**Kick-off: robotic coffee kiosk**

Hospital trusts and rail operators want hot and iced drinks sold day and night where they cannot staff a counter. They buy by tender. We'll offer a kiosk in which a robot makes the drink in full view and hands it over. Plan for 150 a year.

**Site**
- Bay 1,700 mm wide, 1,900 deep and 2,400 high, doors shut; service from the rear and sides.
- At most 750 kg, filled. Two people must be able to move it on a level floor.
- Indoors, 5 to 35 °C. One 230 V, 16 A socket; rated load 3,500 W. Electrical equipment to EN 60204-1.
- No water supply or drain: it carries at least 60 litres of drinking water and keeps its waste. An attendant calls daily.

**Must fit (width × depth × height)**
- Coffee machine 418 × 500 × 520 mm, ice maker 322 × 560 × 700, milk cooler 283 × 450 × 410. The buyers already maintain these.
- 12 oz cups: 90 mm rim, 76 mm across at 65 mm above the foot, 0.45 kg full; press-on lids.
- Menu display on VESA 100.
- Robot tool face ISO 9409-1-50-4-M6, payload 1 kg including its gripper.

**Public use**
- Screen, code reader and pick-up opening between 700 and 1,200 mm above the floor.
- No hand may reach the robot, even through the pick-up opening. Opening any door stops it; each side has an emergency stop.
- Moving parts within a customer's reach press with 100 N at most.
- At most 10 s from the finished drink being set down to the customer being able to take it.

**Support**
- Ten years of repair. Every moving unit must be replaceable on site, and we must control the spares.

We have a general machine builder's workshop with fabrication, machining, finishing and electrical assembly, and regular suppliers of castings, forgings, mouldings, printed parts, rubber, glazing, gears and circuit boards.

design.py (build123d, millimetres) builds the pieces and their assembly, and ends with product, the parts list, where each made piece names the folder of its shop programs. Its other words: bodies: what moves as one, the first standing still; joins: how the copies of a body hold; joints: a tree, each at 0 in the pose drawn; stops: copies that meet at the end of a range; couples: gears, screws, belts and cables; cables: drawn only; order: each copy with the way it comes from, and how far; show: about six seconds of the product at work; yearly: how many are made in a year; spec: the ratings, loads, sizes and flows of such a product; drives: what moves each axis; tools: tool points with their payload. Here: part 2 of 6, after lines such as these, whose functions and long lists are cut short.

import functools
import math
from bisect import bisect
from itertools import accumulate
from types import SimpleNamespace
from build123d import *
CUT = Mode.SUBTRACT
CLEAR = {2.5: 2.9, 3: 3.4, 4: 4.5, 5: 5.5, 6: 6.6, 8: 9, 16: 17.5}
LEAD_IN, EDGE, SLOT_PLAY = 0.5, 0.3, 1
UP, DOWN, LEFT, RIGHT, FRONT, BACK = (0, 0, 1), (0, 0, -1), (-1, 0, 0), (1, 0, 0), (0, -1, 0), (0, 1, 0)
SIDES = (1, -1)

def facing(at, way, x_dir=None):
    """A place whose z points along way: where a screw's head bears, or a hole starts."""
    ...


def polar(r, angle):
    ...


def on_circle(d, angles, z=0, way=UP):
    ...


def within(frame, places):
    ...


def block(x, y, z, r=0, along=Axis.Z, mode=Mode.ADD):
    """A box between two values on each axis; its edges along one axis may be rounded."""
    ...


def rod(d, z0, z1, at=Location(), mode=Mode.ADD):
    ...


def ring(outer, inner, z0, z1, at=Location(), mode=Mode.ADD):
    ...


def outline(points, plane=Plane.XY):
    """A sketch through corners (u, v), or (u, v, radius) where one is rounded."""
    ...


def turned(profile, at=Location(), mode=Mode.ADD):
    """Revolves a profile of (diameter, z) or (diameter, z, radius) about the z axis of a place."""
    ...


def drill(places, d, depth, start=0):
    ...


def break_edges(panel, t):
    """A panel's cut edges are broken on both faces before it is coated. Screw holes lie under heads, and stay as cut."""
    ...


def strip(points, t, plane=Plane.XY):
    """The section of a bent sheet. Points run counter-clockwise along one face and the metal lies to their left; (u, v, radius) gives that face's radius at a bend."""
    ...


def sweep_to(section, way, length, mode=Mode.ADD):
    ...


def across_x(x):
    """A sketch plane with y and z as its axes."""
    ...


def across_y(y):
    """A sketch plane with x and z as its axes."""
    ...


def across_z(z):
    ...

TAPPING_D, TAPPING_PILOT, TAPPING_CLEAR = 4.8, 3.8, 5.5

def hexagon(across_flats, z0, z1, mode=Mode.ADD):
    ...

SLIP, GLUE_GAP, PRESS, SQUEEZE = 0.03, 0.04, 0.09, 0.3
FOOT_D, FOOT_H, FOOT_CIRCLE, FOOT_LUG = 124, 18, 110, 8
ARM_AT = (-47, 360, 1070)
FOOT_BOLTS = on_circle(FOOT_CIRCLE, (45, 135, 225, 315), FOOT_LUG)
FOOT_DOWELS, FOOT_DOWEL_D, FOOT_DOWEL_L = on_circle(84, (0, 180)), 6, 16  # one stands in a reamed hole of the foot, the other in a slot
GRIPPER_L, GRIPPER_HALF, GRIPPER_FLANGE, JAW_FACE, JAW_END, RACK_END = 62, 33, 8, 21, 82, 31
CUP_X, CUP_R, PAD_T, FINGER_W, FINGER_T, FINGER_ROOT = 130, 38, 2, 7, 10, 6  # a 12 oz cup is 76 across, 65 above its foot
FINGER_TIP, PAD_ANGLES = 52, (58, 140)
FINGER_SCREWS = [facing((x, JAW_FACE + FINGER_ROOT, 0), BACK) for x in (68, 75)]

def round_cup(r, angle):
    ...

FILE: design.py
@functools.cache
def make_finger():
    inner, outer, root = CUP_R + PAD_T, CUP_R + PAD_T + FINGER_W, JAW_FACE + FINGER_ROOT
    heel, throat = (CUP_X - math.sqrt(outer ** 2 - root ** 2), root), (CUP_X - math.sqrt(inner ** 2 - JAW_FACE ** 2), JAW_FACE)
    with BuildPart() as part:
        with BuildSketch(across_z(-FINGER_T / 2)) as shape:
            with BuildLine():
                Polyline(heel, (GRIPPER_L + 1, root), (GRIPPER_L + 1, JAW_FACE), throat)
                ThreePointArc(throat, round_cup(inner, 90), round_cup(inner, FINGER_TIP))
                ThreePointArc(round_cup(inner, FINGER_TIP), round_cup(inner + FINGER_W / 2, FINGER_TIP - 4), round_cup(outer, FINGER_TIP))
                ThreePointArc(round_cup(outer, FINGER_TIP), round_cup(outer, 90), heel)
            make_face()
            fillet(shape.vertices().sort_by_distance((*heel, 0))[0], 6)
        extrude(amount=FINGER_T)
        drill(FINGER_SCREWS, CLEAR[3], FINGER_ROOT)
    return part.part


@functools.cache
def make_finger_pad():
    with BuildPart() as part:
        with BuildSketch(Plane((CUP_X, 0, 0), x_dir=(*polar(1, PAD_ANGLES[0]), 0), z_dir=(*polar(1, PAD_ANGLES[0] - 90), 0))):
            with Locations((CUP_R + PAD_T / 2, 0)):
                Rectangle(PAD_T, FINGER_T)
        revolve(axis=Axis((CUP_X, 0, 0), UP), revolution_arc=PAD_ANGLES[1] - PAD_ANGLES[0])
    return part.part


# ---------------------------------------------------------------- frames
HALF, HEIGHT, CORNER, BACK_Y, SKIN, BEND_R = 730, 2115, 140, 1345, 1.5, 1.5
FRAME_X, SQUARE, SLIM, DEEP, WALL_T, PLATE_T = 714, 40, 20, 60, 2, 8
RAIL_X, INNER_X, POST_X = FRAME_X - SQUARE / 2, FRAME_X - SQUARE, FRAME_X - SLIM / 2
SIDE_RAIL_L, SIDE_RAIL_Y = BACK_Y - CORNER, (BACK_Y + CORNER) / 2
CASTER_H, CASTER_T, CASTER_X, CASTER_HOLES, FOOT_OFFSET = 110, 2.5, 626, (45, 74), 200
BASE_Z = CASTER_H + PLATE_T
FLOOR_Z, DECK_Z, DECK_T = BASE_Z + SQUARE, 1058, 2
DECK_RAIL_Z = DECK_Z - DECK_T - SQUARE
POST_FOOT_T, TOP_RAIL_Z = 4, 2046
POST_Z, CEILING_Z, ROOF_Z = DECK_Z + POST_FOOT_T, TOP_RAIL_Z - SKIN, TOP_RAIL_Z + DEEP
FRONT_Y, MIDDLE_Y, REAR_Y = CORNER + SQUARE / 2, 790, BACK_Y - SQUARE / 2
FRONT_POST_Y, REAR_POST_Y, WALL_Y = 380, BACK_Y - DEEP / 2, 775
LEG_YS, FLOOR_RAIL_YS, ARM_RAIL_YS = (FRONT_Y, MIDDLE_Y, REAR_Y), (FRONT_Y, 550, 940, REAR_Y), (ARM_AT[1] - 80, ARM_AT[1] + 80)
FRONT_LEG_XS, FRONT_LEG_Y = (-481, -62, 545), HALF - FRAME_X + SQUARE / 2  # behind both cheeks of the pod, and beside the scanner
POST_BOLT_OFFSET = 50
POST_FEET = [Pos(s * RAIL_X, y, DECK_Z) * Rot(0, 0, turn) for s in SIDES for y, turn in ((FRONT_POST_Y, 0), (MIDDLE_Y, 0), (REAR_POST_Y, 180))]
CASTER_PLATES = [Pos(s * CASTER_X, y, CASTER_H) * Rot(0, 0, turn) for s in SIDES for y, turn in ((FRONT_Y, 0), (BACK_Y - 50, 180))]
CASTER_SCREWS = [facing((a * CASTER_HOLES[0] / 2, b * CASTER_HOLES[1] / 2, -CASTER_T), DOWN) for a in SIDES for b in SIDES]
POST_BOLTS = [foot * Pos(0, POST_BOLT_OFFSET, POST_FOOT_T) for foot in POST_FEET]
ARM_PLATE_D, ARM_PLATE_T, ARM_CABLE_HOLE = 240, ARM_AT[2] - DECK_Z, 30
ARM_PLATE_BOLTS = [facing((ARM_AT[0] + s * 50, y, ARM_AT[2]), UP) for s in SIDES for y in ARM_RAIL_YS]
NUTS = [facing((p.position.X, p.position.Y, DECK_RAIL_Z), DOWN) for p in POST_BOLTS + ARM_PLATE_BOLTS]
SKIRT_Z, SKIRT_TOP, BELT_Z, SILL_Z, CANOPY_Z = 105, 760, 614, 1080, 1987
WINDOW_T, WINDOW_END, HINGE_X, HINGE_HOLE, HINGE_PITCH = 5, 385, 690, 14, 50
SIDE_DOOR_Z, SIDE_HINGE_Y, SIDE_DOOR_END, DOOR_GAP = (1110, 1950), 413, 778, 3
POST_MIDDLE = (POST_Z + TOP_RAIL_Z) / 2
SIDE_HINGE_ZS, REAR_HINGE_ZS = (1304, 1804), (300, POST_MIDDLE - 375, POST_MIDDLE + 375)
REAR_DOOR_Y = BACK_Y + SLIM  # the sheet of a rear door lies on a frame of square tube


def on_sides(x, spots):
    """Screws that go into both sides of the kiosk from outside, at (y, z)."""
    return [facing((s * x, y, z), (s, 0, 0)) for s in SIDES for y, z in spots]


def inside_sides(x, spots):
    return [facing((s * x, y, z), (-s, 0, 0)) for s in SIDES for y, z in spots]


FLOOR_SCREWS = [facing((s * 500, y, FLOOR_Z + DECK_T), UP) for s in SIDES for y in FLOOR_RAIL_YS[::3]]
SKIRT_SCREWS = on_sides(FRAME_X + SKIN, [(y, SKIRT_TOP - 30) for y in LEG_YS] + [(SIDE_RAIL_Y + k * 520, BASE_Z + SQUARE / 2) for k in (-1, 0, 1)])
BELT_SCREW_ZS = (830, 960)
BELT_SCREWS = inside_sides(INNER_X, [(y, z) for y in (FRONT_Y, REAR_Y) for z in BELT_SCREW_ZS])
FRONT_SCREWS = [facing((x, FRONT_LEG_Y + SQUARE / 2, z), BACK) for x in FRONT_LEG_XS for z in BELT_SCREW_ZS]
CANOPY_SCREWS = inside_sides(INNER_X, [(SIDE_RAIL_Y + k * 510, TOP_RAIL_Z + DEEP / 2) for k in SIDES])
CEILING_SCREWS = [facing((x, y, CEILING_Z), DOWN) for x in (-550, 0, 550) for y in (FRONT_Y, MIDDLE_Y + 5)]
ROOF_SCREWS = [facing((x, y, ROOF_Z + SKIN), UP) for x in (-450, 450) for y in LEG_YS]
WINDOW_SCREWS = on_sides(FRAME_X + WINDOW_T, [(FRONT_POST_Y - 15, POST_MIDDLE + k * 390) for k in (-1, 0, 1)])
SIDE_WALL_SCREWS = on_sides(FRAME_X + SKIN, [(y, POST_MIDDLE + k * 390) for y in (MIDDLE_Y + 10, REAR_POST_Y) for k in SIDES])
WALL_SCREWS = inside_sides(FRAME_X - SLIM - SKIN, [(MIDDLE_Y + 5, POST_MIDDLE + k * 300) for k in SIDES])
STRIP_SCREWS = [facing((s * POST_X, BACK_Y + SKIN, z), BACK) for s in SIDES for z in (900, 1304)]
BOX_X, BOX_Y, BOX_Z = (-INNER_X, 210 - INNER_X), (BACK_Y - 602, BACK_Y - 2), (215, 815)  # the electrical enclosure, 600 x 600 x 210
PANEL_BOSS_D, PANEL_BOSS_H = 12, 10  # the panel stands off the back wall, clear of the box's own screws and with room for the tips of the rail screws
PANEL_X, PANEL_Y, PANEL_Z = BOX_X[0] + SKIN + PANEL_BOSS_H, (MIDDLE_Y - 18, REAR_Y + 15), (BOX_Z[0] + 30, BOX_Z[1] - 75)
BOX_SCREWS, PANEL_SCREWS = ([facing((x, y, z), RIGHT) for y in (MIDDLE_Y + inset, REAR_Y - inset) for z in (PANEL_Z[0] + 20, PANEL_Z[1] - 20)] for x, inset in ((BOX_X[0] + SKIN, 0), (PANEL_X + DECK_T, 20)))

# Each door has a safety switch on the frame, which senses the steel of the shut door. At the sides its lead goes back through the post.
SWITCH_L, SWITCH_T, SWITCH_HOLE_D = 44, 8, 10
DOOR_SWITCHES = [facing((s * POST_X, MIDDLE_Y - DEEP / 2, POST_MIDDLE), FRONT, UP) for s in SIDES] + [facing((s * 160, REAR_Y + 8, DECK_RAIL_Z), DOWN) for s in SIDES]
SWITCH_HOLES = [Pos(s * 15, 0, SWITCH_T) for s in SIDES]
SWITCH_SCREWS = [switch * hole for switch in DOOR_SWITCHES for hole in SWITCH_HOLES]
SWITCH_CABLE_HOLES = [facing((s * POST_X, MIDDLE_Y + DEEP / 2, POST_MIDDLE), BACK) for s in SIDES]

# The loom lies in hooks under the deck's rails: along the left side, the front, the middle and the rear. A hook's x is its reach.
HOOKS = [Pos(14 - INNER_X, y, DECK_RAIL_Z) for y in (ARM_RAIL_YS[1], MIDDLE_Y)]
HOOKS += [facing((x, y, DECK_RAIL_Z), UP, reach) for y, reach, xs in ((ARM_RAIL_YS[0] - 8, BACK, (-450, -150, 100, 380, 520)), (MIDDLE_Y - 8, BACK, (-350, 0, 350)),
                                                                       (REAR_Y - 12, FRONT, (-300, -115, 300, 600))) for x in xs]
HOOK_SCREW = facing((0, 0, -SKIN), DOWN)
HOOK_SCREWS = [hook * HOOK_SCREW for hook in HOOKS]

# What draws from the bottles hangs upside down from the second arm rail, above their water, so that a leak there lets air in and cannot siphon them out.
EAR_T = 5
VALVE_AT, HIGH_PUMP, HIGH_MANIFOLD = (facing((x, ARM_RAIL_YS[1] + 10, DECK_RAIL_Z), DOWN) for x in (70, 185, 325))
PUMP_HOLES, MANIFOLD_HOLES, LEAK_HOLES = ([Pos(s * x, 0, EAR_T) for s in SIDES] for x in (40, 65, 25))
HIGH_SCREWS = [place * hole for place, holes in ((HIGH_PUMP, PUMP_HOLES), (VALVE_AT, PUMP_HOLES), (HIGH_MANIFOLD, MANIFOLD_HOLES)) for hole in holes]

# A hinge's z is its pin, x runs toward the door, and y stands out from the cabinet. The doors are: right side, left side, rear right, rear left.
HINGES = [[Location(Plane((s * (FRAME_X + SKIN), SIDE_HINGE_Y, z), x_dir=BACK, z_dir=(0, 0, -s))) for z in SIDE_HINGE_ZS] for s in SIDES]
HINGES += [[Location(Plane((s * HINGE_X, REAR_DOOR_Y + SKIN, z), x_dir=(-s, 0, 0), z_dir=(0, 0, -s))) for z in REAR_HINGE_ZS] for s in SIDES]
HINGE_CRANKS = [0, 0, SLIM, SLIM]  # how far the pin is raised off the cabinet


def leaf_screws(crank):
    return [facing((-HINGE_HOLE, 2 - crank, k * HINGE_PITCH / 2), BACK) for k in SIDES]


DOOR_SCREWS = [[hinge * screw for hinge in door for screw in leaf_screws(crank)] for door, crank in zip(HINGES, HINGE_CRANKS)]
HINGE_SCREWS = sum(DOOR_SCREWS, [])


def tube_kind(w, h, length, places, pilots=(), bolts=(), open_ends=False):
    """A tube along its own z. Pilots take tapping screws in one wall; bolts (places, diameter) pass both. Every copy is drilled alike. Ends that stay open have their edges broken."""
    def holes(screws):
        found = {}
        for local in (place.inverse() * screw for place in places for screw in screws):
            (x, y, z), out = local.position, Plane(local).z_dir
            face = Vector(out.X * w / 2 if abs(out.X) > 0.5 else x, out.Y * h / 2 if abs(out.Y) > 0.5 else y, z)
            if abs(z) < length / 2 and abs(out.Z) < 0.5 and abs(face.X) < w / 2 + 0.01 and abs(face.Y) < h / 2 + 0.01 and (local.position - face).length < 15:
                found[tuple(round(c, 1) for c in face)] = facing(face, tuple(round(c) for c in out))
        return list(found.values())
    return SimpleNamespace(w=w, h=h, length=length, places=places, open_ends=open_ends, pilots=holes(pilots), bolts=[(holes(screws), d) for screws, d in bolts])


def upright(ys, z, x, flip=False):
    return [Pos(s * x, y, z) * Rot(0, 180 * flip * (s < 0), 180 * (not flip) * (s < 0)) for s in SIDES for y in ys]


def lengthwise(z, turn=True):
    return [Pos(s * RAIL_X, SIDE_RAIL_Y, z) * Rot(0, 0, 180 * turn * (s < 0)) * Rot(90, 0, 0) for s in SIDES]


def crosswise(ys, z):
    return [Location(Plane((0, y, z), x_dir=BACK, z_dir=RIGHT)) for y in ys]


def outrigger(rail_y, z):
    """Ties the front legs back to a rail."""
    start, end = FRONT_LEG_Y + SQUARE / 2, rail_y - SQUARE / 2
    return tube_kind(SQUARE, SQUARE, end - start, [facing((x, (start + end) / 2, z + SQUARE / 2), BACK) for x in FRONT_LEG_XS])


POST_L, FRONT_LEG_L = TOP_RAIL_Z - POST_Z, DECK_Z - DECK_T - BASE_Z
SLEEVE_D, SLEEVE_WALL, SLEEVE_HOLE = 14, 2.5, 14.1  # keeps a bolt from crushing its tube
BASE_RAIL = tube_kind(SQUARE, SQUARE, SIDE_RAIL_L, lengthwise(BASE_Z + SQUARE / 2), SKIRT_SCREWS)
CROSS_RAIL = tube_kind(SQUARE, SQUARE, 2 * INNER_X, crosswise(FLOOR_RAIL_YS, BASE_Z + SQUARE / 2) + crosswise(LEG_YS[1:], DECK_RAIL_Z + SQUARE / 2), FLOOR_SCREWS + SWITCH_SCREWS + HOOK_SCREWS)
LEG = tube_kind(SQUARE, SQUARE, DECK_RAIL_Z - FLOOR_Z, upright(LEG_YS, (FLOOR_Z + DECK_RAIL_Z) / 2, RAIL_X), SKIRT_SCREWS + BOX_SCREWS + HINGE_SCREWS + STRIP_SCREWS, [(BELT_SCREWS, SLEEVE_HOLE)])
DECK_RAIL = tube_kind(SQUARE, SQUARE, SIDE_RAIL_L, lengthwise(DECK_RAIL_Z + SQUARE / 2, False), bolts=[(POST_BOLTS, SLEEVE_HOLE)])
ARM_RAIL = tube_kind(SQUARE, SQUARE, 2 * INNER_X, crosswise(ARM_RAIL_YS, DECK_RAIL_Z + SQUARE / 2), HOOK_SCREWS + HIGH_SCREWS, [(ARM_PLATE_BOLTS, SLEEVE_HOLE)])
FRONT_LEG = tube_kind(SQUARE, SQUARE, FRONT_LEG_L, [Pos(x, FRONT_LEG_Y, BASE_Z + FRONT_LEG_L / 2) for x in FRONT_LEG_XS], bolts=[(FRONT_SCREWS, SLEEVE_HOLE)], open_ends=True)
BASE_OUTRIGGER, DECK_OUTRIGGER = outrigger(FRONT_Y, BASE_Z), outrigger(ARM_RAIL_YS[0], DECK_RAIL_Z)
FRONT_POST = tube_kind(SLIM, DEEP, POST_L, upright([FRONT_POST_Y], POST_MIDDLE, POST_X, True), WINDOW_SCREWS + HINGE_SCREWS)
WALL_POST = tube_kind(SLIM, DEEP, POST_L, upright([MIDDLE_Y], POST_MIDDLE, POST_X, True), SIDE_WALL_SCREWS + WALL_SCREWS + SWITCH_SCREWS, [(SWITCH_CABLE_HOLES, SWITCH_HOLE_D)])
REAR_POST = tube_kind(SLIM, DEEP, POST_L, upright([REAR_POST_Y], POST_MIDDLE, POST_X, True), SIDE_WALL_SCREWS + HINGE_SCREWS + STRIP_SCREWS)
TOP_RAIL = tube_kind(SQUARE, DEEP, SIDE_RAIL_L, lengthwise(TOP_RAIL_Z + DEEP / 2), bolts=[(CANOPY_SCREWS, SLEEVE_HOLE)])
ROOF_CABLE_HOLE = facing((-600, MIDDLE_Y - SQUARE / 2, TOP_RAIL_Z + DEEP / 2), FRONT)
ROOF_RAIL = tube_kind(SQUARE, DEEP, 2 * INNER_X, crosswise(LEG_YS, TOP_RAIL_Z + DEEP / 2), ROOF_SCREWS + CEILING_SCREWS, [([ROOF_CABLE_HOLE], 20)])
TUBE_CORNER = 3


def span(kind, place):
    return kind.w if abs(Plane(place).z_dir.X) > 0.5 else kind.h


def make_tube(kind):
    with BuildPart() as part:
        with BuildSketch():
            RectangleRounded(kind.w, kind.h, TUBE_CORNER)
            RectangleRounded(kind.w - 2 * WALL_T, kind.h - 2 * WALL_T, TUBE_CORNER - WALL_T, mode=CUT)
        extrude(amount=kind.length / 2, both=True)
        if kind.open_ends:
            chamfer(part.faces().filter_by(Plane.XY).edges(), EDGE)
        if kind.pilots:
            drill(kind.pilots, TAPPING_PILOT, WALL_T + 1)
        for places, d in kind.bolts:
            drill(places, d, span(kind, places[0]))
    return part.part


def make_crush_sleeve():
    with BuildPart() as part:
        ring(SLEEVE_D, SLEEVE_D - 2 * SLEEVE_WALL, -SQUARE, 0)
    return part.part


def make_caster_plate(dressed=True):
    with BuildPart() as part:
        block((-74, 74), (-50, FOOT_OFFSET + 35), (0, PLATE_T), 8)
        drill(CASTER_SCREWS, 6, PLATE_T + 3)
        rod(CLEAR[16], 0, PLATE_T, Pos(0, FOOT_OFFSET), CUT)
        if dressed:
            break_edges(part, PLATE_T)
    return part.part


WHEEL_D, WHEEL_AT = 80, Location(Plane((0, -18, 40 - CASTER_H), x_dir=BACK, z_dir=RIGHT))


def make_caster_fork():
    with BuildPart() as part:
        block((-34, 34), (-47, 47), (-CASTER_T, 0), 8)
        drill(CASTER_SCREWS, CLEAR[6], CASTER_T)
        rod(60, -22, -CASTER_T)
        for s in SIDES:
            sweep_to(outline([(24, -20), (-27, -20), (-33, -82, 10), (-7, -82, 10)], across_x(s * 18)), (s, 0, 0), 3.5)
        rod(10, -28, 28, WHEEL_AT)
        sweep_to(outline([(-22, -52), (-22, -38, 3), (-56, -36, 3), (-56, -41), (-27, -43), (-27, -52)], across_y(-28)), BACK, 20)  # the brake's pedal
        block((-27, -20), (-28, -8), (-76, -50))
    return part.part


def make_caster_wheel():
    with BuildPart() as part:
        turned([(10.1, -17.8), (24, -17.8), (24, -10), (58, -10), (58, -16), (WHEEL_D, -16, 6), (WHEEL_D, 16, 6), (58, 16), (58, 10), (24, 10), (24, 17.8), (10.1, 17.8)], WHEEL_AT)
    return part.part


def make_levelling_foot():
    with BuildPart() as part:
        turned([(0, 0), (80, 0), (80, 8), (30, 22), (16, 22), (16, 145), (0, 145)])
        hexagon(24, 22, 32)
    return part.part


def make_post_foot():
    with BuildPart() as part:
        block((-SQUARE / 2, SQUARE / 2), (-DEEP / 2, POST_BOLT_OFFSET + 15), (0, POST_FOOT_T))
        rod(CLEAR[8], 0, POST_FOOT_T, Pos(0, POST_BOLT_OFFSET), CUT)
    return part.part


def make_arm_plate():
    with BuildPart() as part:
        ring(ARM_PLATE_D, ARM_CABLE_HOLE, -ARM_PLATE_T, 0)
        drill(within(Pos(ARM_AT).inverse(), ARM_PLATE_BOLTS), CLEAR[8], ARM_PLATE_T)
        drill(FOOT_BOLTS, 6, ARM_PLATE_T, FOOT_LUG)
        drill(FOOT_DOWELS, FOOT_DOWEL_D, ARM_PLATE_T)
    return part.part


# ---------------------------------------------------------------- skins
SKIRT_INSET, WINDOW_INSET, PLATE_INSET = HALF - FRAME_X - SKIN, HALF - FRAME_X - WINDOW_T, SKIN + 1
ARCH_FOOT, ARCH_TOP, ARCH_Z, ARCH_R = 418, 322, 711, 90
HATCH_X, HATCH_Z, HATCH_W, HATCH_H, HATCH_FRAME_T, HATCH_THREAD = 245, 931, 198, 182, 20, 8
HATCH_SCREWS = [facing((HATCH_X + a * 120, 0, HATCH_Z + b * 99), FRONT) for a in SIDES for b in SIDES]
# The light curtain lies in the jambs of the hatch frame, so that a finger breaks it before it reaches the shutter
HATCH_AT, HATCH_FRAME, CURTAIN_SIZE, CURTAIN_SETBACK, CURTAIN_THREAD = Pos(HATCH_X, SKIN, HATCH_Z), (270, 230), (13, 18, 186), 3, 7
CURTAIN_X = HATCH_W / 2 + CURTAIN_SETBACK + CURTAIN_SIZE[0]
JAMB = HATCH_FRAME[0] / 2 - CURTAIN_X
CURTAIN_SEATS = [Pos(s * CURTAIN_X, HATCH_FRAME_T / 2) * Rot(0, 0, 180 * (s < 0)) for s in SIDES]
CURTAIN_SCREWS, CURTAIN_LEAD, CURTAIN_LEAD_D = [facing((JAMB, 0, s * 70), RIGHT) for s in SIDES], facing((JAMB, 0, 38), RIGHT), 9
CURTAINS = within(HATCH_AT, CURTAIN_SEATS)
SCANNER_AT, SCANNER_THREAD = facing((468, 0, 906), FRONT), 60
POD_X, POD_TOP, POD_NOSE, POD_CHIN, POD_BOTTOM, POD_FLANGE = (-486, -57), (0, 1009), (-280, 833), (-280, 804), (0, 747), 30
POD_MIDDLE = sum(POD_X) / 2
POD_SCREWS = [facing((POD_MIDDLE + s * 170, SKIN, z), BACK) for s in SIDES for z in (POD_TOP[1] - 21, POD_BOTTOM[1] + 21)]
POD_CABLE_HOLE = facing((POD_MIDDLE, SKIN, 880), BACK)
RIB_W, RIB_T, RIB_ZS = 8, 3, (SILL_Z - 3, CANOPY_Z)
BOSS_L = HALF - SKIN - FRAME_X
# A screwed cover in each side of the skirt gives on to the hatch's drives and the screws of pod and belt
SERVICE_Y, SERVICE_Z, SERVICE_SIZE, SERVICE_LAP = 470, 385, (500, 400), 20
SERVICE_COVERS = [facing((s * (FRAME_X + SKIN), SERVICE_Y, SERVICE_Z), (s, 0, 0)) for s in SIDES]
SERVICE_SCREWS = [facing((a * (SERVICE_SIZE[0] + SERVICE_LAP) / 2, b * (SERVICE_SIZE[1] + SERVICE_LAP) / 2, SKIN), UP) for a in (-1, 0, 1) for b in SIDES]


def plan_line(inset, end=BACK_Y):
    x, r = HALF - inset, CORNER - inset
    return [(-x, end), (-x, inset, r), (x, inset, r), (x, end)]


def band(inset, t, z0, z1, end=BACK_Y, mode=Mode.ADD):
    sweep_to(strip(plan_line(inset, end), t, across_z(z0)), UP, z1 - z0, mode)


def arch_line(lift):
    """The lower edge of the belt's front, or a line that runs lift above it."""
    shift = lift * math.tan(math.atan2(ARCH_Z - BELT_Z, ARCH_FOOT - ARCH_TOP) / 2)
    foot, top = (ARCH_FOOT + shift, BELT_Z + lift, ARCH_R - lift), (ARCH_TOP + shift, ARCH_Z + lift, ARCH_R + lift)
    return [(-HALF + CORNER, BELT_Z + lift), (-foot[0], *foot[1:]), (-top[0], *top[1:]), top, foot, (HALF - CORNER, BELT_Z + lift)]


def make_skirt(dressed=True):
    with BuildPart() as part:
        band(SKIRT_INSET, SKIN, SKIRT_Z, SKIRT_TOP)
        drill(SKIRT_SCREWS, TAPPING_CLEAR, SKIN)
        for cover in SERVICE_COVERS:
            with BuildSketch(Plane(cover)):
                RectangleRounded(*SERVICE_SIZE, 20)
            extrude(amount=-SKIN, mode=CUT)
            drill(within(cover, SERVICE_SCREWS), TAPPING_PILOT, SKIN, SKIN)
        if dressed:
            break_edges(part, SKIN)
    return part.part


def make_service_cover(dressed=True):
    with BuildPart() as part:
        with BuildSketch():
            RectangleRounded(*(size + 2 * SERVICE_LAP for size in SERVICE_SIZE), 8)
        extrude(amount=SKIN)
        drill(SERVICE_SCREWS, TAPPING_CLEAR, SKIN)
        if dressed:
            break_edges(part, SKIN)
    return part.part


def make_belt(dressed=True):
    with BuildPart() as part:
        band(0, SKIN, BELT_Z, SILL_Z)
        sweep_to(outline([*arch_line(0), (HALF - CORNER, 0), (CORNER - HALF, 0)], across_y(0)), BACK, SKIN, CUT)
        block((HATCH_X - HATCH_W / 2, HATCH_X + HATCH_W / 2), (0, SKIN), (HATCH_Z - HATCH_H / 2, HATCH_Z + HATCH_H / 2), 2, Axis.Y, CUT)
        drill(HATCH_SCREWS, CLEAR[HATCH_THREAD], SKIN)
        drill([SCANNER_AT], SCANNER_THREAD + 1, SKIN)
        drill(POD_SCREWS, TAPPING_CLEAR, SKIN)
        drill([POD_CABLE_HOLE], 50, SKIN)
        if dressed:
            break_edges(part, SKIN)
    return part.part


def make_canopy(dressed=True):
    with BuildPart() as part:
        band(0, SKIN, CANOPY_Z, HEIGHT)
        if dressed:
            break_edges(part, SKIN)
    return part.part


def make_band_rib():
    with BuildPart() as part:
        band(SKIN, RIB_W, 0, RIB_T)
    return part.part


BOSS_D_OUTER, BOSS_THREAD = 30, 8
BOSS_PROFILE = [(BOSS_THREAD, 0), (BOSS_D_OUTER, 0), (BOSS_D_OUTER, BOSS_L - LEAD_IN), (BOSS_D_OUTER - 1, BOSS_L), (BOSS_THREAD, BOSS_L)]


def make_band_boss():
    with BuildPart() as part:
        turned(BOSS_PROFILE)
    return part.part


def make_light_strip():
    wide, high, lift = 6, 10, 5
    with BuildPart() as part:
        band(SKIN, wide, BELT_Z + lift, BELT_Z + lift + high, BACK_Y - 10)
        block((CORNER - HALF, HALF - CORNER), (0, 20), (0, SILL_Z), mode=CUT)
        sweep_to(strip(arch_line(lift), high, across_y(SKIN)), BACK, wide)
    return part.part


def make_window():
    with BuildPart() as part:
        band(WINDOW_INSET, WINDOW_T, DECK_Z, CEILING_Z - 1, WINDOW_END)
        drill(WINDOW_SCREWS, 6.5, WINDOW_T)
    return part.part


BEAD_INSET, BEAD_H, BEAD_END = WINDOW_INSET + WINDOW_T + 0.5, 20, FRONT_POST_Y - DEEP / 2 - 1


def make_sill_bead():
    """Backs the window's foot against a push from outside."""
    with BuildPart() as part:
        band(BEAD_INSET, DECK_T, DECK_Z, DECK_Z + BEAD_H, BEAD_END)
    return part.part


def make_valance():
    """Backs the window's head, behind the canopy."""
    with BuildPart() as part:
        band(BEAD_INSET, SKIN, CANOPY_Z, CEILING_Z, BEAD_END)
    return part.part


def make_hatch_frame():
    (x, z), through = (size / 2 for size in HATCH_FRAME), (0, HATCH_FRAME_T)
    with BuildPart() as part:
        block((-x, x), through, (-z, z), 8, Axis.Y)
        block((-HATCH_W / 2, HATCH_W / 2), through, (-HATCH_H / 2, HATCH_H / 2), mode=CUT)
        for seat, s in zip(CURTAIN_SEATS, SIDES):
            block((s * (HATCH_W / 2 - 4), s * CURTAIN_X), through, (-CURTAIN_SIZE[2] / 2 - 2, CURTAIN_SIZE[2] / 2 + 2), 2, Axis.Y, CUT)
            drill(within(seat, CURTAIN_SCREWS), CLEAR[4], JAMB)
            drill([seat * CURTAIN_LEAD], CURTAIN_LEAD_D, JAMB)
        drill(within(Pos(-HATCH_X, 0, -HATCH_Z), HATCH_SCREWS), HATCH_THREAD, HATCH_FRAME_T)
    return part.part


def make_light_curtain():
    w, deep, h = CURTAIN_SIZE
    with BuildPart() as part:
        block((-w, 0), (-deep / 2, deep / 2), (-h / 2, h / 2), 2)
        drill(CURTAIN_SCREWS, 4, CURTAIN_THREAD, JAMB)
    return part.part


def make_scanner():
    with BuildPart() as part:
        turned([(0, -40), (SCANNER_THREAD, -40), (SCANNER_THREAD, 0), (92, 0), (92, 14, 4), (82, 14), (80, 12), (0, 12)])
    return part.part


POD_SLOPE = (Vector(0, *POD_TOP) - Vector(0, *POD_NOSE)).normalized()
SCREEN_AT = Location(Plane((Vector(POD_MIDDLE, *POD_TOP) + Vector(POD_MIDDLE, *POD_NOSE)) / 2, x_dir=RIGHT, z_dir=Vector(RIGHT).cross(POD_SLOPE)))
SCREEN_W, SCREEN_H, SCREEN_BACK = 400, 312, (356, 236)
SCREEN_SCREWS = [facing((s * 190, y, -SKIN), DOWN) for s in SIDES for y in (0, 100)]
FOLD = BEND_R + SKIN


def make_pod_face(dressed=True):
    with BuildPart() as part:
        sweep_to(strip([(0, POD_TOP[1] - POD_FLANGE), (*POD_TOP, FOLD), (*POD_NOSE, FOLD), POD_CHIN], SKIN, across_x(POD_X[0] + SKIN)), RIGHT, POD_X[1] - POD_X[0] - 2 * SKIN)
        with BuildSketch(Plane(SCREEN_AT)):
            RectangleRounded(SCREEN_BACK[0] + 2, SCREEN_BACK[1] + 2, 4)
        extrude(amount=-SKIN, mode=CUT)
        drill(within(SCREEN_AT, SCREEN_SCREWS), CLEAR[4], SKIN)
        drill(POD_SCREWS[::2], TAPPING_PILOT, SKIN, SKIN)
        if dressed:
            break_edges(part, SKIN)
    return part.part


def make_pod_floor():
    with BuildPart() as part:
        sweep_to(strip([(POD_CHIN[0] + SKIN, POD_CHIN[1]), (*POD_BOTTOM, FOLD), (0, POD_BOTTOM[1] + POD_FLANGE)], SKIN, across_x(POD_X[0] + SKIN)), RIGHT, POD_X[1] - POD_X[0] - 2 * SKIN)
        drill(POD_SCREWS[1::2], TAPPING_PILOT, SKIN, SKIN)
    return part.part


def make_pod_cheek(dressed=True):
    with BuildPart() as part:
        sweep_to(outline([(*POD_TOP, FOLD), (*POD_NOSE, FOLD), POD_CHIN, (*POD_BOTTOM, FOLD)], across_x(0)), RIGHT, SKIN)
        if dressed:
            break_edges(part, SKIN)
    return part.part


def make_touchscreen():
    with BuildPart() as part:
        block((-SCREEN_W / 2, SCREEN_W / 2), (-SCREEN_H / 2, SCREEN_H / 2), (0, 7), 8)
        block((-176, 176), (-134, 134), (6, 7), mode=CUT)
        block((-SCREEN_BACK[0] / 2, SCREEN_BACK[0] / 2), (-SCREEN_BACK[1] / 2, SCREEN_BACK[1] / 2), (-28, 0), 4)
        drill(SCREEN_SCREWS, 4, 5.8, SKIN)
    return part.part


# ---------------------------------------------------------------- floor, deck, walls and roof
LIFT_X, LIFT_Y, PLATFORM_D, PLATFORM_T = HATCH_X, 125, 104, 12
CHAMBER_X, CHAMBER_Y, CHAMBER_Z, CHAMBER_FLANGE, CHAMBER_PLATE_T = (LIFT_X - 200, LIFT_X + 150), (33, 215), 831, 24, 3
CHAMBER_SCREWS = [facing((x, y, DECK_Z), UP) for x in (CHAMBER_X[0] - 15, CHAMBER_X[1] + 15) for y in (50, 190)]
COFFEE_AT, COOLER_AT, ICE_AT, RISER_H = (196, 690, DECK_Z), (-156, 690, DECK_Z + 110), (-481, 660, DECK_Z), 110
COFFEE_SIZE, COOLER_SIZE, ICE_SIZE = (418, 500, 520), (283, 450, 410), (322, 560, 700)
RISER_W, RISER_Y, RISER_FLANGE = 244, (COOLER_AT[1] + 6, COOLER_AT[1] + 440), 26
RISER_SCREWS = [facing((COOLER_AT[0] + s * 80, y, DECK_Z - DECK_T), DOWN) for s in SIDES for y in (RISER_Y[0] + 16, RISER_Y[1] - 16)]
# The appliances are screwed down by the threads of their feet, since the arm serves them at taught points
APPLIANCE_THREAD = 12

COFFEE_FEET, COOLER_FEET, ICE_FEET = ([facing((s * x, y, -t), DOWN) for s in SIDES for y in ys] for x, ys, t in ((170, (40, 460), DECK_T), (90, (70, 376), SKIN), (130, (60, 500), DECK_T)))
APPLIANCE_SCREWS = within(Pos(COFFEE_AT), COFFEE_FEET) + within(Pos(ICE_AT), ICE_FEET)
CUPS = SimpleNamespace(at=Pos(-672, 320, DECK_Z), depth=340, leg=158, head=262, tube_x=119, pitch=150, sensor=(128, 152), ring=(60, 72))  # a 16 oz cup, 135 high, comes out under the next
LIDS = SimpleNamespace(at=Pos(692, 225, DECK_Z) * Rot(0, 0, 180), depth=240, leg=126, head=237, tube_x=104, pitch=114, sensor=(28, 22), ring=(14, 26))
DISPENSER_BASE_T, DISPENSER_CABLE_AT = 4, (32, -10)
PRESS_AT = Pos(492, 640, DECK_Z)
PRESS_SCREWS = [facing((140, s * 60, -DECK_T), DOWN) for s in SIDES]
ANVIL_SCREW, PRESS_CABLE_AT = facing((0, 0, -DECK_T), DOWN), (125, 0)
SERVICE_HOLES, CHUTE_AT = [(-380, 1268), (196, 1250), (30, 1250), (470, 850)], (196, 1000)
ICE_HOLE, COFFEE_HOLE, COOLER_HOLE, DISPLAY_DECK_HOLE = SERVICE_HOLES
SERVICE_HOLE_D, HEAD_HOLE_D = 60, 20
DOWNLIGHTS = [Pos(s * 303, 522, CEILING_Z) for s in SIDES]
CAMERA_AT = Pos(-638, 722, CEILING_Z)
CAMERA_SCREWS = [facing((s * 30, 0, SKIN), UP) for s in SIDES]
DISPLAY_AT, DISPLAY_SIZE = facing((22, WALL_Y, 1810), FRONT), (604, 360)
DISPLAY_SCREWS = [facing((a * 50, b * 50, -SKIN), DOWN) for a in SIDES for b in SIDES]  # VESA 100
DISPLAY_PLUGS, DISPLAY_RECESS, DISPLAY_HOLE_D = Pos(0, -100), 25, 40
DISPLAY_CABLE_HOLE = DISPLAY_AT * DISPLAY_PLUGS
FANS = [Pos(s * 250, 1060, ROOF_Z) for s in SIDES]
FAN_SCREWS = [facing((a * 52.5, b * 52.5, SKIN), UP) for a in SIDES for b in SIDES]  # 120 mm fan, holes 105
GLAND_AT, GLAND_D, GLAND_HOLE, GLAND_THREAD, GLAND_NUT = Pos(-500, 1250, FLOOR_Z), 20, 20.5, 10, (26, 5)  # M20 x 1.5
PAN_Z = FLOOR_Z + DECK_T
KERB_X, KERB_Y, KERB_H = (-450, 665), (380, BACK_Y - SQUARE + DECK_T), 50  # makes a tray of the wet side, clear of the cord and the enclosure
KERBS = [Pos(sum(KERB_X) / 2, sum(KERB_Y) / 2, PAN_Z) * Rot(0, 0, turn) for turn in (0, 180)]
PUMPS, MANIFOLDS = [HIGH_PUMP, Pos(-260, 780, PAN_Z)], [HIGH_MANIFOLD, Pos(-340, 620, PAN_Z)]  # before the tank, and after it
LEAK_SENSOR_AT = Pos(-385, 880, PAN_Z)  # like the second pump, between two floor rails
PLUMBING_SCREWS = [place * hole for places, holes in ((PUMPS[1:], PUMP_HOLES), (MANIFOLDS[1:], MANIFOLD_HOLES), ([LEAK_SENSOR_AT], LEAK_HOLES)) for place in places for hole in holes]  # bedded in sealant

# Each side wall has a stop button, and a key switch that resets the stop and lets the arm be led by hand while it is held over
SWITCH_D, SWITCH_NECK, SWITCH_BOX, SWITCH_Y = 22, 12, (30, 55), 870  # IEC 60947-5-1, in holes of 22.3
STOP_BUTTONS, KEY_SWITCHES = (on_sides(FRAME_X + SKIN, [(SWITCH_Y, z)]) for z in (1400, 1330))

# The display's two leads pass a grommet, and cleats on flush studs hold them along the back of the rear wall, down to a hole in the deck. A cleat's x points to the mains lead
CLEAT_X, CLEAT_REACH, CLEAT_W, CLEAT_FOOT = DISPLAY_DECK_HOLE[0], 13, 12, 4
CLEATS = [facing((x, WALL_Y + SKIN, DISPLAY_CABLE_HOLE.position.Z), BACK, UP) for x in (130, 380)] + [facing((CLEAT_X, WALL_Y + SKIN, z), BACK) for z in (1600, 1400, 1200)]
CLEAT_STUDS = [cleat * Pos(0, 0, -SKIN) for cleat in CLEATS]

# Each sheet that lies near mains wiring has a flush earth stud of its own, in a patch that is bare of paint: its place, with x toward the wire, and the sheet's thickness.
STUD_D, STUD_L, STUD_Y = 4, 10, 1220
EARTH_STUDS = {"Electrical panel": (facing((PANEL_X, STUD_Y, 560), RIGHT), DECK_T), "Floor pan": (facing((-632, STUD_Y, FLOOR_Z), UP, FRONT), DECK_T),
               "Deck": (facing((-658, STUD_Y, DECK_Z), DOWN, BACK), DECK_T), "Rear wall": (facing((CLEAT_X + 130, WALL_Y, 1170), BACK, DOWN), SKIN),
               **{f"{name} rear door": (facing((s * 640, REAR_DOOR_Y + SKIN, 930), FRONT, DOWN), SKIN) for name, s in zip(("Right", "Left"), SIDES)},
               "Enclosure": (facing((-590, 1290, BOX_Z[1]), DOWN, LEFT), SKIN), "Enclosure lid": (facing((BOX_X[1], 1290, 740), LEFT, DOWN), SKIN)}
FRAME_STUD = facing((-INNER_X, MIDDLE_Y, 895), RIGHT, FRONT)  # the frame's is welded to a leg


def stud_hole(sheet):
    place, t = EARTH_STUDS[sheet]
    rod(STUD_D, 0, t, place, CUT)


def dispenser_screws(kind):
    return [facing((x, s * (kind.depth / 2 - 18), -DECK_T), DOWN) for x in (40, kind.leg - 25) for s in SIDES]


def make_floor_pan():
    x = INNER_X - 1
    with BuildPart() as part:
        sweep_to(outline([(-x, BACK_Y - 2), (-x, 18, 100), (x, 18, 100), (x, BACK_Y - 2)], across_z(FLOOR_Z)), UP, DECK_T)
        drill(FLOOR_SCREWS, TAPPING_CLEAR, DECK_T)
        rod(GLAND_HOLE, 0, DECK_T, GLAND_AT, CUT)
        drill(PLUMBING_SCREWS, TAPPING_PILOT, DECK_T, EAR_T)
        for leg_x in FRONT_LEG_XS:
            block((leg_x - SQUARE / 2 - 1, leg_x + SQUARE / 2 + 1), (0, FRONT_LEG_Y + SQUARE / 2 + 1), (FLOOR_Z, PAN_Z), 2, mode=CUT)
        stud_hole("Floor pan")
    return part.part


def make_pan_kerb():
    """Half of the tray's rim; the lowest cams of the rear doors catch behind it."""
    x, y = (KERB_X[1] - KERB_X[0]) / 2, (KERB_Y[1] - KERB_Y[0]) / 2
    with BuildPart() as part:
        sweep_to(strip([(x, 0), (x, y, 2 * DECK_T), (-x, y, 2 * DECK_T), (-x, 0)], DECK_T), UP, KERB_H)
    return part.part


def make_deck():
    with BuildPart() as part:
        sweep_to(outline(plan_line(PLATE_INSET), across_z(DECK_Z)), DOWN, DECK_T)
        drill(POST_BOLTS + ARM_PLATE_BOLTS, CLEAR[8], 20)
        drill(CHAMBER_SCREWS + RISER_SCREWS, TAPPING_CLEAR, DECK_T)
        drill([p for kind in (CUPS, LIDS) for p in within(kind.at, dispenser_screws(kind))] + within(PRESS_AT, PRESS_SCREWS), CLEAR[4], DECK_T)
        drill([PRESS_AT * ANVIL_SCREW, *APPLIANCE_SCREWS], CLEAR[6], DECK_T)
        drill([Pos(LIFT_X, LIFT_Y, DECK_Z)], PLATFORM_D + 4, DECK_T)
        drill([Pos(ARM_AT[0], ARM_AT[1], DECK_Z), CUPS.at * Pos(DISPENSER_CABLE_AT), LIDS.at * Pos(DISPENSER_CABLE_AT), PRESS_AT * Pos(PRESS_CABLE_AT)], ARM_CABLE_HOLE, DECK_T)
        drill([Pos(*at, DECK_Z) for at in SERVICE_HOLES], SERVICE_HOLE_D, DECK_T)
        drill([Pos(*CHUTE_AT, DECK_Z)], 110, DECK_T)
        stud_hole("Deck")
    return part.part


def make_ceiling():
    x, step, end = FRAME_X - SLIM - 1, BEAD_END, MIDDLE_Y + 25
    with BuildPart() as part:
        sweep_to(outline([(-x, end), (-x, step), *plan_line(PLATE_INSET, step), (x, step), (x, end)], across_z(CEILING_Z)), UP, SKIN)
        drill(CEILING_SCREWS, TAPPING_CLEAR, SKIN)
        drill(DOWNLIGHTS, 70, SKIN, -SKIN)
        drill(within(CAMERA_AT, CAMERA_SCREWS), CLEAR[4], SKIN)
        drill([CAMERA_AT], 20, SKIN, -SKIN)
    return part.part


def make_roof(dressed=True):
    with BuildPart() as part:
        sweep_to(outline(plan_line(PLATE_INSET), across_z(ROOF_Z)), UP, SKIN)
        drill(ROOF_SCREWS, TAPPING_CLEAR, SKIN)
        drill([fan * screw for fan in FANS for screw in FAN_SCREWS], CLEAR[4], SKIN)
        with BuildSketch(across_z(ROOF_Z)):
            for fan in FANS:
                for k in range(-4, 5):
                    with Locations((fan.position.X, fan.position.Y + 11 * k)):
                        SlotOverall(round(2 * math.sqrt(56 ** 2 - (11 * k) ** 2)), 7)
        extrude(amount=SKIN, mode=CUT)
        if dressed:
            break_edges(part, SKIN)
    return part.part


def make_rear_wall():
    x, z0 = FRAME_X - SLIM, POST_Z + 1
    left, step, right = ICE_AT[0] - ICE_SIZE[0] / 2 - 3, ICE_AT[0] + ICE_SIZE[0] / 2 + 3, COFFEE_AT[0] + COFFEE_SIZE[0] / 2 + 3
    high, low = DECK_Z + ICE_SIZE[2] + 3, DECK_Z + COFFEE_SIZE[2] + 3
    with BuildPart() as part:
        sweep_to(strip([(-x, WALL_Y + 32), (-x, WALL_Y, FOLD), (x, WALL_Y, FOLD), (x, WALL_Y + 32)], SKIN, across_z(z0)), UP, CEILING_Z - 0.5 - z0)
        sweep_to(outline([(left, 0), (right, 0), (right, low, 3), (step, low, 3), (step, high, 3), (left, high, 3)], across_y(WALL_Y)), BACK, SKIN, CUT)
        for s in SIDES:  # its top corners are notched
            block((s * (x - 20), s * FRAME_X), (WALL_Y, WALL_Y + 32), (CEILING_Z - 32, CEILING_Z), mode=CUT)
        drill(WALL_SCREWS, TAPPING_CLEAR, SKIN)
        drill(within(DISPLAY_AT, DISPLAY_SCREWS), CLEAR[4], SKIN)
        drill([DISPLAY_CABLE_HOLE], DISPLAY_HOLE_D, SKIN)
        drill(CLEATS, STUD_D, SKIN)
        stud_hole("Rear wall")
    return part.part


def make_side_wall(dressed=True):
    with BuildPart() as part:
        block((0, SKIN), (WINDOW_END + 2, BACK_Y), (DECK_Z, CEILING_Z - 0.5))
        block((0, SKIN), (SIDE_HINGE_Y - DOOR_GAP / 2, SIDE_DOOR_END + DOOR_GAP), (SIDE_DOOR_Z[0] - DOOR_GAP, SIDE_DOOR_Z[1] + DOOR_GAP), 2, Axis.X, CUT)
        drill(within(Pos(-FRAME_X, 0), SIDE_WALL_SCREWS[:4] + DOOR_SCREWS[0]), TAPPING_CLEAR, 4)
        drill(within(Pos(-FRAME_X, 0), [STOP_BUTTONS[0], KEY_SWITCHES[0]]), SWITCH_D + 0.3, SKIN)
        if dressed:
            break_edges(part, SKIN)
    return part.part


def switch_neck():
    turned([(0, -SWITCH_NECK), (SWITCH_D, -SWITCH_NECK), (SWITCH_D, 0), (30, 0), (30, 5), (28, 6), (0, 6)])


def make_stop_button():
    with BuildPart() as part:
        switch_neck()
        turned([(0, 6), (22, 6), (22, 14), (40, 16), (40, 26, 6), (0, 28)])
    return part.part


def make_key_switch():
    with BuildPart() as part:
        switch_neck()
        rod(18, 6, 12)
        block((-4, 4), (-0.8, 0.8), (2, 12), mode=CUT)
    return part.part


@functools.cache
def make_switch_box():
    """Holds the contacts, and screws on to the neck from behind the wall."""
    half = (-SWITCH_BOX[0] / 2, SWITCH_BOX[0] / 2)
    with BuildPart() as part:
        block(half, half, (-SWITCH_BOX[1], -SKIN), 3)
        rod(SWITCH_D, -SWITCH_NECK - 2, 0, mode=CUT)
    return part.part


def make_back_strip(dressed=True):
    """Carries a rear door's hinges, and closes the ends of belt and canopy."""
    x0, x1, x2 = HINGE_X + DOOR_GAP / 2, FRAME_X + SKIN, HALF
    with BuildPart() as part:
        sweep_to(outline([(x0, SKIRT_Z), (x1, SKIRT_Z), (x1, BELT_Z), (x2, BELT_Z), (x2, SILL_Z), (x1, SILL_Z), (x1, CANOPY_Z), (x2, CANOPY_Z), (x2, HEIGHT), (x0, HEIGHT)], across_y(-SKIN / 2)), BACK, SKIN)
        drill(within(Pos(0, -BACK_Y - SKIN / 2), STRIP_SCREWS[:2] + DOOR_SCREWS[2]), TAPPING_CLEAR, 4)
        if dressed:
            break_edges(part, SKIN)
    return part.part


DOOR_FLANGE = 18
LOCK_D, LOCK_FLATS, LOCK_PITCH, LOCK_NUT, LOCK_PLAY = 19, 16, 1, (22, 4), 0.3  # cam lock, in a double-D hole 19 x 16
CAM_L, CAM_W, CAM_T, CAM_SQUARE, CAM_THREAD = 38, 12, 3, 6, 10
GRIPS = [SLIM + 1] * 2 + [SLIM + SQUARE + 1] * 6  # each cam passes a millimetre behind its tube or kerb
SIDE_DOOR_MIDDLE, SIDE_LOCK_Y, REAR_LOCK_X, LOCK_REACH = sum(SIDE_DOOR_Z) / 2, 734, 60, 26
SIDE_DOORS = [Pos(s * (FRAME_X + SKIN), 0, SIDE_DOOR_MIDDLE) * Rot(0, 180 * (s < 0), 0) for s in SIDES]
STILE_W, STILE_Y = 15, SIDE_LOCK_Y - 26  # a tube stiffens each side door's free edge
STILE = tube_kind(STILE_W, STILE_W, SIDE_DOOR_Z[1] - SIDE_DOOR_Z[0] - 2 * FOLD - 2, [door * Pos(-SKIN - STILE_W / 2, STILE_Y) for door in SIDE_DOORS])
REAR_DOOR_X, REAR_DOOR_Z = (DOOR_GAP / 2, HINGE_X - DOOR_GAP / 2), (BASE_Z + 6, ROOF_Z - 6)
# Two stiles and three rails keep a rear door from twisting; the door switch senses the middle rail
REAR_STILE = tube_kind(SLIM, SLIM, REAR_DOOR_Z[1] - REAR_DOOR_Z[0], [Pos(s * (x + k * SLIM / 2), BACK_Y + SLIM / 2, sum(REAR_DOOR_Z) / 2) for s in SIDES for x, k in zip(REAR_DOOR_X, SIDES)], open_ends=True)
REAR_DOOR_RAIL = tube_kind(SLIM, SLIM, REAR_DOOR_X[1] - REAR_DOOR_X[0] - 2 * SLIM,
                           [facing((s * HINGE_X / 2, BACK_Y + SLIM / 2, z), RIGHT) for s in SIDES for z in (REAR_DOOR_Z[0] + SLIM / 2, DECK_RAIL_Z, REAR_DOOR_Z[1] - SLIM / 2)])
REAR_LOCKS = ((TOP_RAIL_Z - LOCK_REACH, UP), (DECK_RAIL_Z - LOCK_REACH, UP), (PAN_Z + KERB_H + LOCK_REACH, DOWN))  # at its top, middle and foot
# A lock's z points out of its door, and its cam lies along x.
LOCKS = [facing((s * FRAME_X, SIDE_LOCK_Y, SIDE_DOOR_MIDDLE), (s, 0, 0)) for s in SIDES] + [facing((s * REAR_LOCK_X, REAR_DOOR_Y, z), BACK, cam) for s in SIDES for z, cam in REAR_LOCKS]
DOOR_LOCKS = [[0], [1], [2, 3, 4], [5, 6, 7]]


def double_d(at, play=0):
    with BuildSketch(Plane(at)) as sketch:
        Circle((LOCK_D + play) / 2)
        Rectangle(2 * LOCK_D, LOCK_FLATS + play, mode=Mode.INTERSECT)
    return sketch.sketch


def cam_screw(grip):
    return facing((0, 0, -grip - CAM_T), DOWN)


def make_side_door(dressed=True):
    half = (SIDE_DOOR_Z[1] - SIDE_DOOR_Z[0]) / 2
    y0, y1 = SIDE_HINGE_Y + 25, MIDDLE_Y - DEEP / 2 - 10
    with BuildPart() as part:
        sweep_to(strip([(-DOOR_FLANGE, -half), (0, -half, FOLD), (0, half, FOLD), (-DOOR_FLANGE, half)], SKIN, across_y(y0)), BACK, y1 - y0)
        block((-SKIN, 0), (SIDE_HINGE_Y + DOOR_GAP / 2, SIDE_DOOR_END), (FOLD + 1 - half, half - FOLD - 1))
        sweep_to(double_d(facing((0, SIDE_LOCK_Y, 0), RIGHT), LOCK_PLAY), LEFT, SKIN, CUT)
        if dressed:
            break_edges(part, SKIN)
    return part.part


def make_rear_door(side, dressed=True):
    y = REAR_DOOR_Y + SKIN
    with BuildPart() as part:
        block(REAR_DOOR_X, (REAR_DOOR_Y, y), REAR_DOOR_Z, 3, Axis.Y)
        for k in DOOR_LOCKS[2]:
            sweep_to(double_d(LOCKS[k], LOCK_PLAY), BACK, SKIN, CUT)
        stud_hole("Right rear door")
        with BuildSketch(across_y(y)):
            with Locations(*((HINGE_X / 2, z) for z in (330, 850, 1250))):  # in low, out under the deck, and in behind the machines
                with GridLocations(150, 20, 3, 10):
                    SlotOverall(120, 8)
        extrude(amount=SKIN, mode=CUT)
        if dressed:
            break_edges(part, SKIN)
        if side < 0:
            mirror(about=Plane.YZ, mode=Mode.REPLACE)
    return part.part


KNUCKLE = Pos(0, 4)


def make_hinge_leaf(crank):
    with BuildPart() as part:
        block((-24, 0), (-crank, 2 - crank), (-40, 40))
        if crank:
            block((-3, 0), (-crank, 2), (-40, 40))
        block((-4.3, 0), (-0.3, 2), (-20, 20), mode=CUT)
        turned([(0, -40), (8, -40), (8, -20), (4, -20), (4, 20), (8, 20), (8, 40), (0, 40)], KNUCKLE)
        drill(leaf_screws(crank), TAPPING_CLEAR, 2)
    return part.part


def make_door_leaf():
    with BuildPart() as part:
        block((4.3, 24), (0, 2), (-40, 40))
        block((0, 4.3), (0, 2), (-19.9, 19.9))
        rod(8, -19.9, 19.9, KNUCKLE)
        rod(4.1, -20, 20, KNUCKLE, CUT)
    return part.part


def make_lock_case(grip):
    """Goes through the door from outside; the lug at its end stops the cam after a quarter turn."""
    with BuildPart() as part:
        sweep_to(double_d(Pos(0, 0, SKIN)), DOWN, SKIN + grip + CAM_T)
        turned([(0, SKIN), (28, SKIN), (26, 4.5), (0, 4.5)])
        rod(10.1, -grip, 4.5, mode=CUT)
        block((-CAM_W / 2, LOCK_D), (-CAM_W / 2, LOCK_D), (-grip - CAM_T, 0.1 - grip), mode=CUT)
    return part.part


def make_lock_plug(grip):
    square = (-CAM_SQUARE / 2, CAM_SQUARE / 2)
    with BuildPart() as part:
        turned([(0, 5.3), (14, 5.3), (14, 4.6), (10, 4.6), (10, -grip), (0, -grip)])
        block(square, square, (0.2 - grip - CAM_T, -grip))
        block((-4, 4), (-0.8, 0.8), (-3, 5.3), mode=CUT)
        drill([cam_screw(grip)], 4, CAM_THREAD)
    return part.part


def make_lock_cam():
    square = (-CAM_SQUARE / 2 - SLIP, CAM_SQUARE / 2 + SLIP)
    with BuildPart() as part:
        rod(CAM_W - 0.2, -CAM_T, 0)
        block((0, CAM_L), (-CAM_W / 2, CAM_W / 2), (-CAM_T, 0))
        block(square, square, (-CAM_T, 0), mode=CUT)
    return part.part


def make_door_switch():
    with BuildPart() as part:
        block((-SWITCH_L / 2, SWITCH_L / 2), (-8, 8), (0, SWITCH_T), 2)
        drill(SWITCH_HOLES, TAPPING_CLEAR, SWITCH_T)
    return part.part


HOOK_W, HOOK_FLANGE, HOOK_DROP, HOOK_REACH, HOOK_LIP = 20, 12, 52, 100, 20


def make_cable_hook():
    tip = HOOK_FLANGE + HOOK_REACH
    line = [(-HOOK_FLANGE, -SKIN), (HOOK_FLANGE, -SKIN, BEND_R), (HOOK_FLANGE, -HOOK_DROP, FOLD), (tip, -HOOK_DROP, FOLD), (tip, HOOK_LIP - HOOK_DROP)]
    with BuildPart() as part:
        extrude(strip(line, SKIN, across_y(0)), HOOK_W / 2, both=True)
        drill([HOOK_SCREW], TAPPING_CLEAR, SKIN)
    return part.part


def make_downlight():
    with BuildPart() as part:
        turned([(0, -5), (68, -4), (70, -3), (86, -2.5), (88, 0), (69.6, 0), (69.6, SKIN + 0.1), (71, SKIN + 0.1), (68, 8), (68, 32), (0, 32)])
    return part.part


CAMERA_BALL = Location(Plane((0, 0, -86), z_dir=(0.12, -0.9, -0.42)))


def make_camera_body():
    with BuildPart() as part:
        turned([(0, 0), (94, 0), (94, -45), (86, -86), (0, -86)])
        with Locations(CAMERA_BALL):
            Sphere(41)
        ring(94, 91, -30, -28, mode=CUT)  # the seam of its base
        rod(46, 28, 60, CAMERA_BALL, CUT)
        drill(CAMERA_SCREWS, 4, 8, SKIN)
    return part.part


def make_camera_lens():
    with BuildPart() as part:
        turned([(0, 28), (46, 28), (46, 36), (22, 36), (20, 34), (0, 34)], CAMERA_BALL)
        drill(within(CAMERA_BALL, on_circle(34, range(0, 360, 36), 36)), 5, 1.5)  # its ring of lamps
    return part.part


def make_display():
    x, y = DISPLAY_SIZE[0] / 2, DISPLAY_SIZE[1] / 2
    with BuildPart() as part:
        block((-x, x), (-y, y), (32, 50), 4)
        block((6 - x, x - 6), (16 - y, y - 6), (49, 50), mode=CUT)
        block((-26, 26), (-y - 4, -y), (36, 50))  # the lip of its remote sensor
        block((-180, 180), (-135, 100), (0, 32), 20)
        drill(DISPLAY_SCREWS, 4, 10, SKIN)
        rod(DISPLAY_HOLE_D + 10, 0, DISPLAY_RECESS, DISPLAY_PLUGS, CUT)  # for its plugs
    return part.part


def make_fan():
    with BuildPart() as part:
        block((-60, 60), (-60, 60), (-25, 0), 7)
        rod(115, -25, 0, mode=CUT)
        rod(42, -25, -2)
        block((-58, 58), (-3, 3), (-25, -22))
        for k in range(7):
            add(Rot(0, 0, k * 360 / 7) * Pos(37, 0, -11) * Rot(30, 0, 0) * Solid.make_box(36, 24, 1.5, Plane((-18, -12, -0.75))))
        drill(FAN_SCREWS, 4, 10, SKIN)
    return part.part


def make_gland(d, ways=(Location(),)):
    """Drawn tight, with its seal closed on its cables."""
    with BuildPart() as part:
        turned([(0, -GLAND_THREAD), (GLAND_D, -GLAND_THREAD), (GLAND_D, 0), (24, 0), (24, 20), (16, 26), (0, 26)])
        hexagon(GLAND_NUT[0], 0, 5)
        for place in ways:
            rod(d, -GLAND_THREAD, 26, place, CUT)
    return part.part


def make_grommet(hole, t, bore=None):
    bore = bore or hole - 4
    with BuildPart() as part:
        turned([(bore, -t - 1.5), (hole, -t - 1.5), (hole + 2, -t), (hole, -t), (hole, 0), (hole + 5, 0), (hole + 5, 1.5), (bore, 1.5)])
    return part.part


PLUG_AT = Pos(-900, 1800, 0)


def make_mains_plug():
    with BuildPart() as part:
        block((-22, 22), (0, 44), (0, 36), 10, Axis.Y)
        for s in SIDES:
            rod(4.8, 0, 19, facing((s * 9.5, 44, 18), BACK))
    return part.part


# ---------------------------------------------------------------- cup lift, gate and shutter
# The chamber is a lock: the lift sinks, the gate shuts the hole in the deck, and only then does the shutter open.
COLLAR_D, COLLAR_H, WIPER_D, WIPER_H = 30, 12, 22, 4
LIFT_TRAVEL, SHUTTER_TRAVEL, GATE_TRAVEL, SCREW_LEAD = DECK_Z - PLATFORM_T - CHAMBER_Z - COLLAR_H, 195, 120, 4
DRIVE_Y, DRIVE_T, TAB_Z, SHUTTER_X = 73, 3, 553, HATCH_X - 165  # the shutter's drive stands beside the hatch, out of the way of spills
UNDER_CHAMBER = CHAMBER_Z - SKIN
SHUTTER_Y, SHUTTER_T = 24, 2
# A linear axis has its origin on the drive plate, under the chamber's floor; y stands out from the plate.
LIFT_AXIS, SHUTTER_AXIS = Pos(LIFT_X, DRIVE_Y + DRIVE_T, UNDER_CHAMBER), Pos(SHUTTER_X, DRIVE_Y, UNDER_CHAMBER) * Rot(0, 0, 180)
LINEAR_AXES = [LIFT_AXIS, SHUTTER_AXIS]
NUT_BORE, NUT_THREAD, SHUTTER_THREAD, SENSOR_PITCH, SENSOR_TIP = 10.5, 7.5, 8, 1, 12
CARRIAGE_GRIP, CARRIAGE_THREAD, MOTOR_HALF, MOTOR_THREAD = 27, 3.5, 21, 4.5
GUIDE_L, GUIDE_FOOT, CARRIAGE_Y, SCREW_Y, SLIDER_W, SLIDER_H, TAB_HALF = 270, 3.5, 13, 28, 56, 46, 23  # MGN12H
MOTOR_Z = TAB_Z - DRIVE_T - UNDER_CHAMBER
LIFT_SLIDER_Y, SHUTTER_SLIDER_Y, ROD_Y = 63, DRIVE_Y - SHUTTER_Y - SHUTTER_T, LIFT_Y - DRIVE_Y - DRIVE_T
LIFT_ROD_D, LIFT_ROD_L, ROD_THREAD = 16, DECK_Z - PLATFORM_T - UNDER_CHAMBER, 14
GUIDE_SCREWS = [facing((0, GUIDE_FOOT, -10 - 50 * k), BACK) for k in (1, 2, 4, 5)]
MOTOR_SCREWS = [facing((a * 15.5, SCREW_Y + b * 15.5, MOTOR_Z + DRIVE_T), UP) for a in SIDES for b in SIDES]  # NEMA 17
CARRIAGE_SCREWS = [facing((a * 10, CARRIAGE_Y + CARRIAGE_GRIP, b * 10 - SLIDER_H / 2), BACK) for a in SIDES for b in SIDES]
NUT_SCREWS = [facing((s * 8, SCREW_Y, -SLIDER_H - 3.5), DOWN) for s in SIDES]
SHUTTER_SCREWS = [facing((s * 20, SHUTTER_SLIDER_Y + SHUTTER_T, -SLIDER_H / 2), BACK) for s in SIDES]
ROD_SCREW = facing((0, ROD_Y, -40), DOWN)
END_SENSORS = [axis * facing((20, 0, -30 - k * travel), BACK) for axis, travel in zip(LINEAR_AXES, (LIFT_TRAVEL, SHUTTER_TRAVEL)) for k in (0, 1)]
CUP_SENSOR_AT = Location(Plane((LIFT_X, CHAMBER_Y[1] + CHAMBER_PLATE_T, CHAMBER_Z + 60), x_dir=RIGHT, z_dir=BACK))
SENSOR_SCREW, SENSOR_LEAD = facing((0, 0, 0), DOWN), -9
CHAMBER_FACE, CHAMBER_TOP = CHAMBER_Y[0] - CHAMBER_PLATE_T, DECK_Z - DECK_T - 1
COLLAR_AT, ROD_HOLE = Pos(LIFT_X, LIFT_Y, CHAMBER_Z), LIFT_ROD_D + 3
DRAIN_AT, DRAIN_D, DRAIN_WALL, DRAIN_L = Pos(LIFT_X + 95, CHAMBER_Y[1] - 35, CHAMBER_Z), 12, 1, 25
SHUTTER_LAP, GROOVE_W = 9, 2.5
GATE_X, GATE_Z, GATE_T, GATE_GROOVE, GATE_GUIDE_T = (LIFT_X - 187, LIFT_X - 57), DECK_Z - 7.5, 2, 5, 10
GATE_FLAG_Y, GATE_FLAG_W, GATE_FLAG_Z = CHAMBER_Y[1] - GATE_GUIDE_T - 1, 20, GATE_Z - 24
GATE_DRIVE, GATE_DRIVE_SIZE = facing((CHAMBER_X[0] - SKIN, LIFT_Y, DECK_Z - 63), RIGHT), (40, 28, 190)
GATE_ROD_D, GATE_ROD_END, GATE_THREAD = 10, GATE_X[0] - GATE_DRIVE.position.X, 10
GATE_DRIVE_SCREWS, GATE_ROD_SCREW = [Pos(s * 14, 0, SKIN) for s in SIDES], Pos(0, 0, GATE_ROD_END + GATE_T)
# The safety sensors see the shut shutter's slider and the shut gate's flag.
SHUTTER_SENSOR = SHUTTER_AXIS * facing((20, 0, -SHUTTER_LAP), BACK)
GATE_SENSOR = facing((GATE_X[1] + GATE_TRAVEL - GATE_FLAG_W / 2, CHAMBER_Y[1], GATE_FLAG_Z), FRONT)
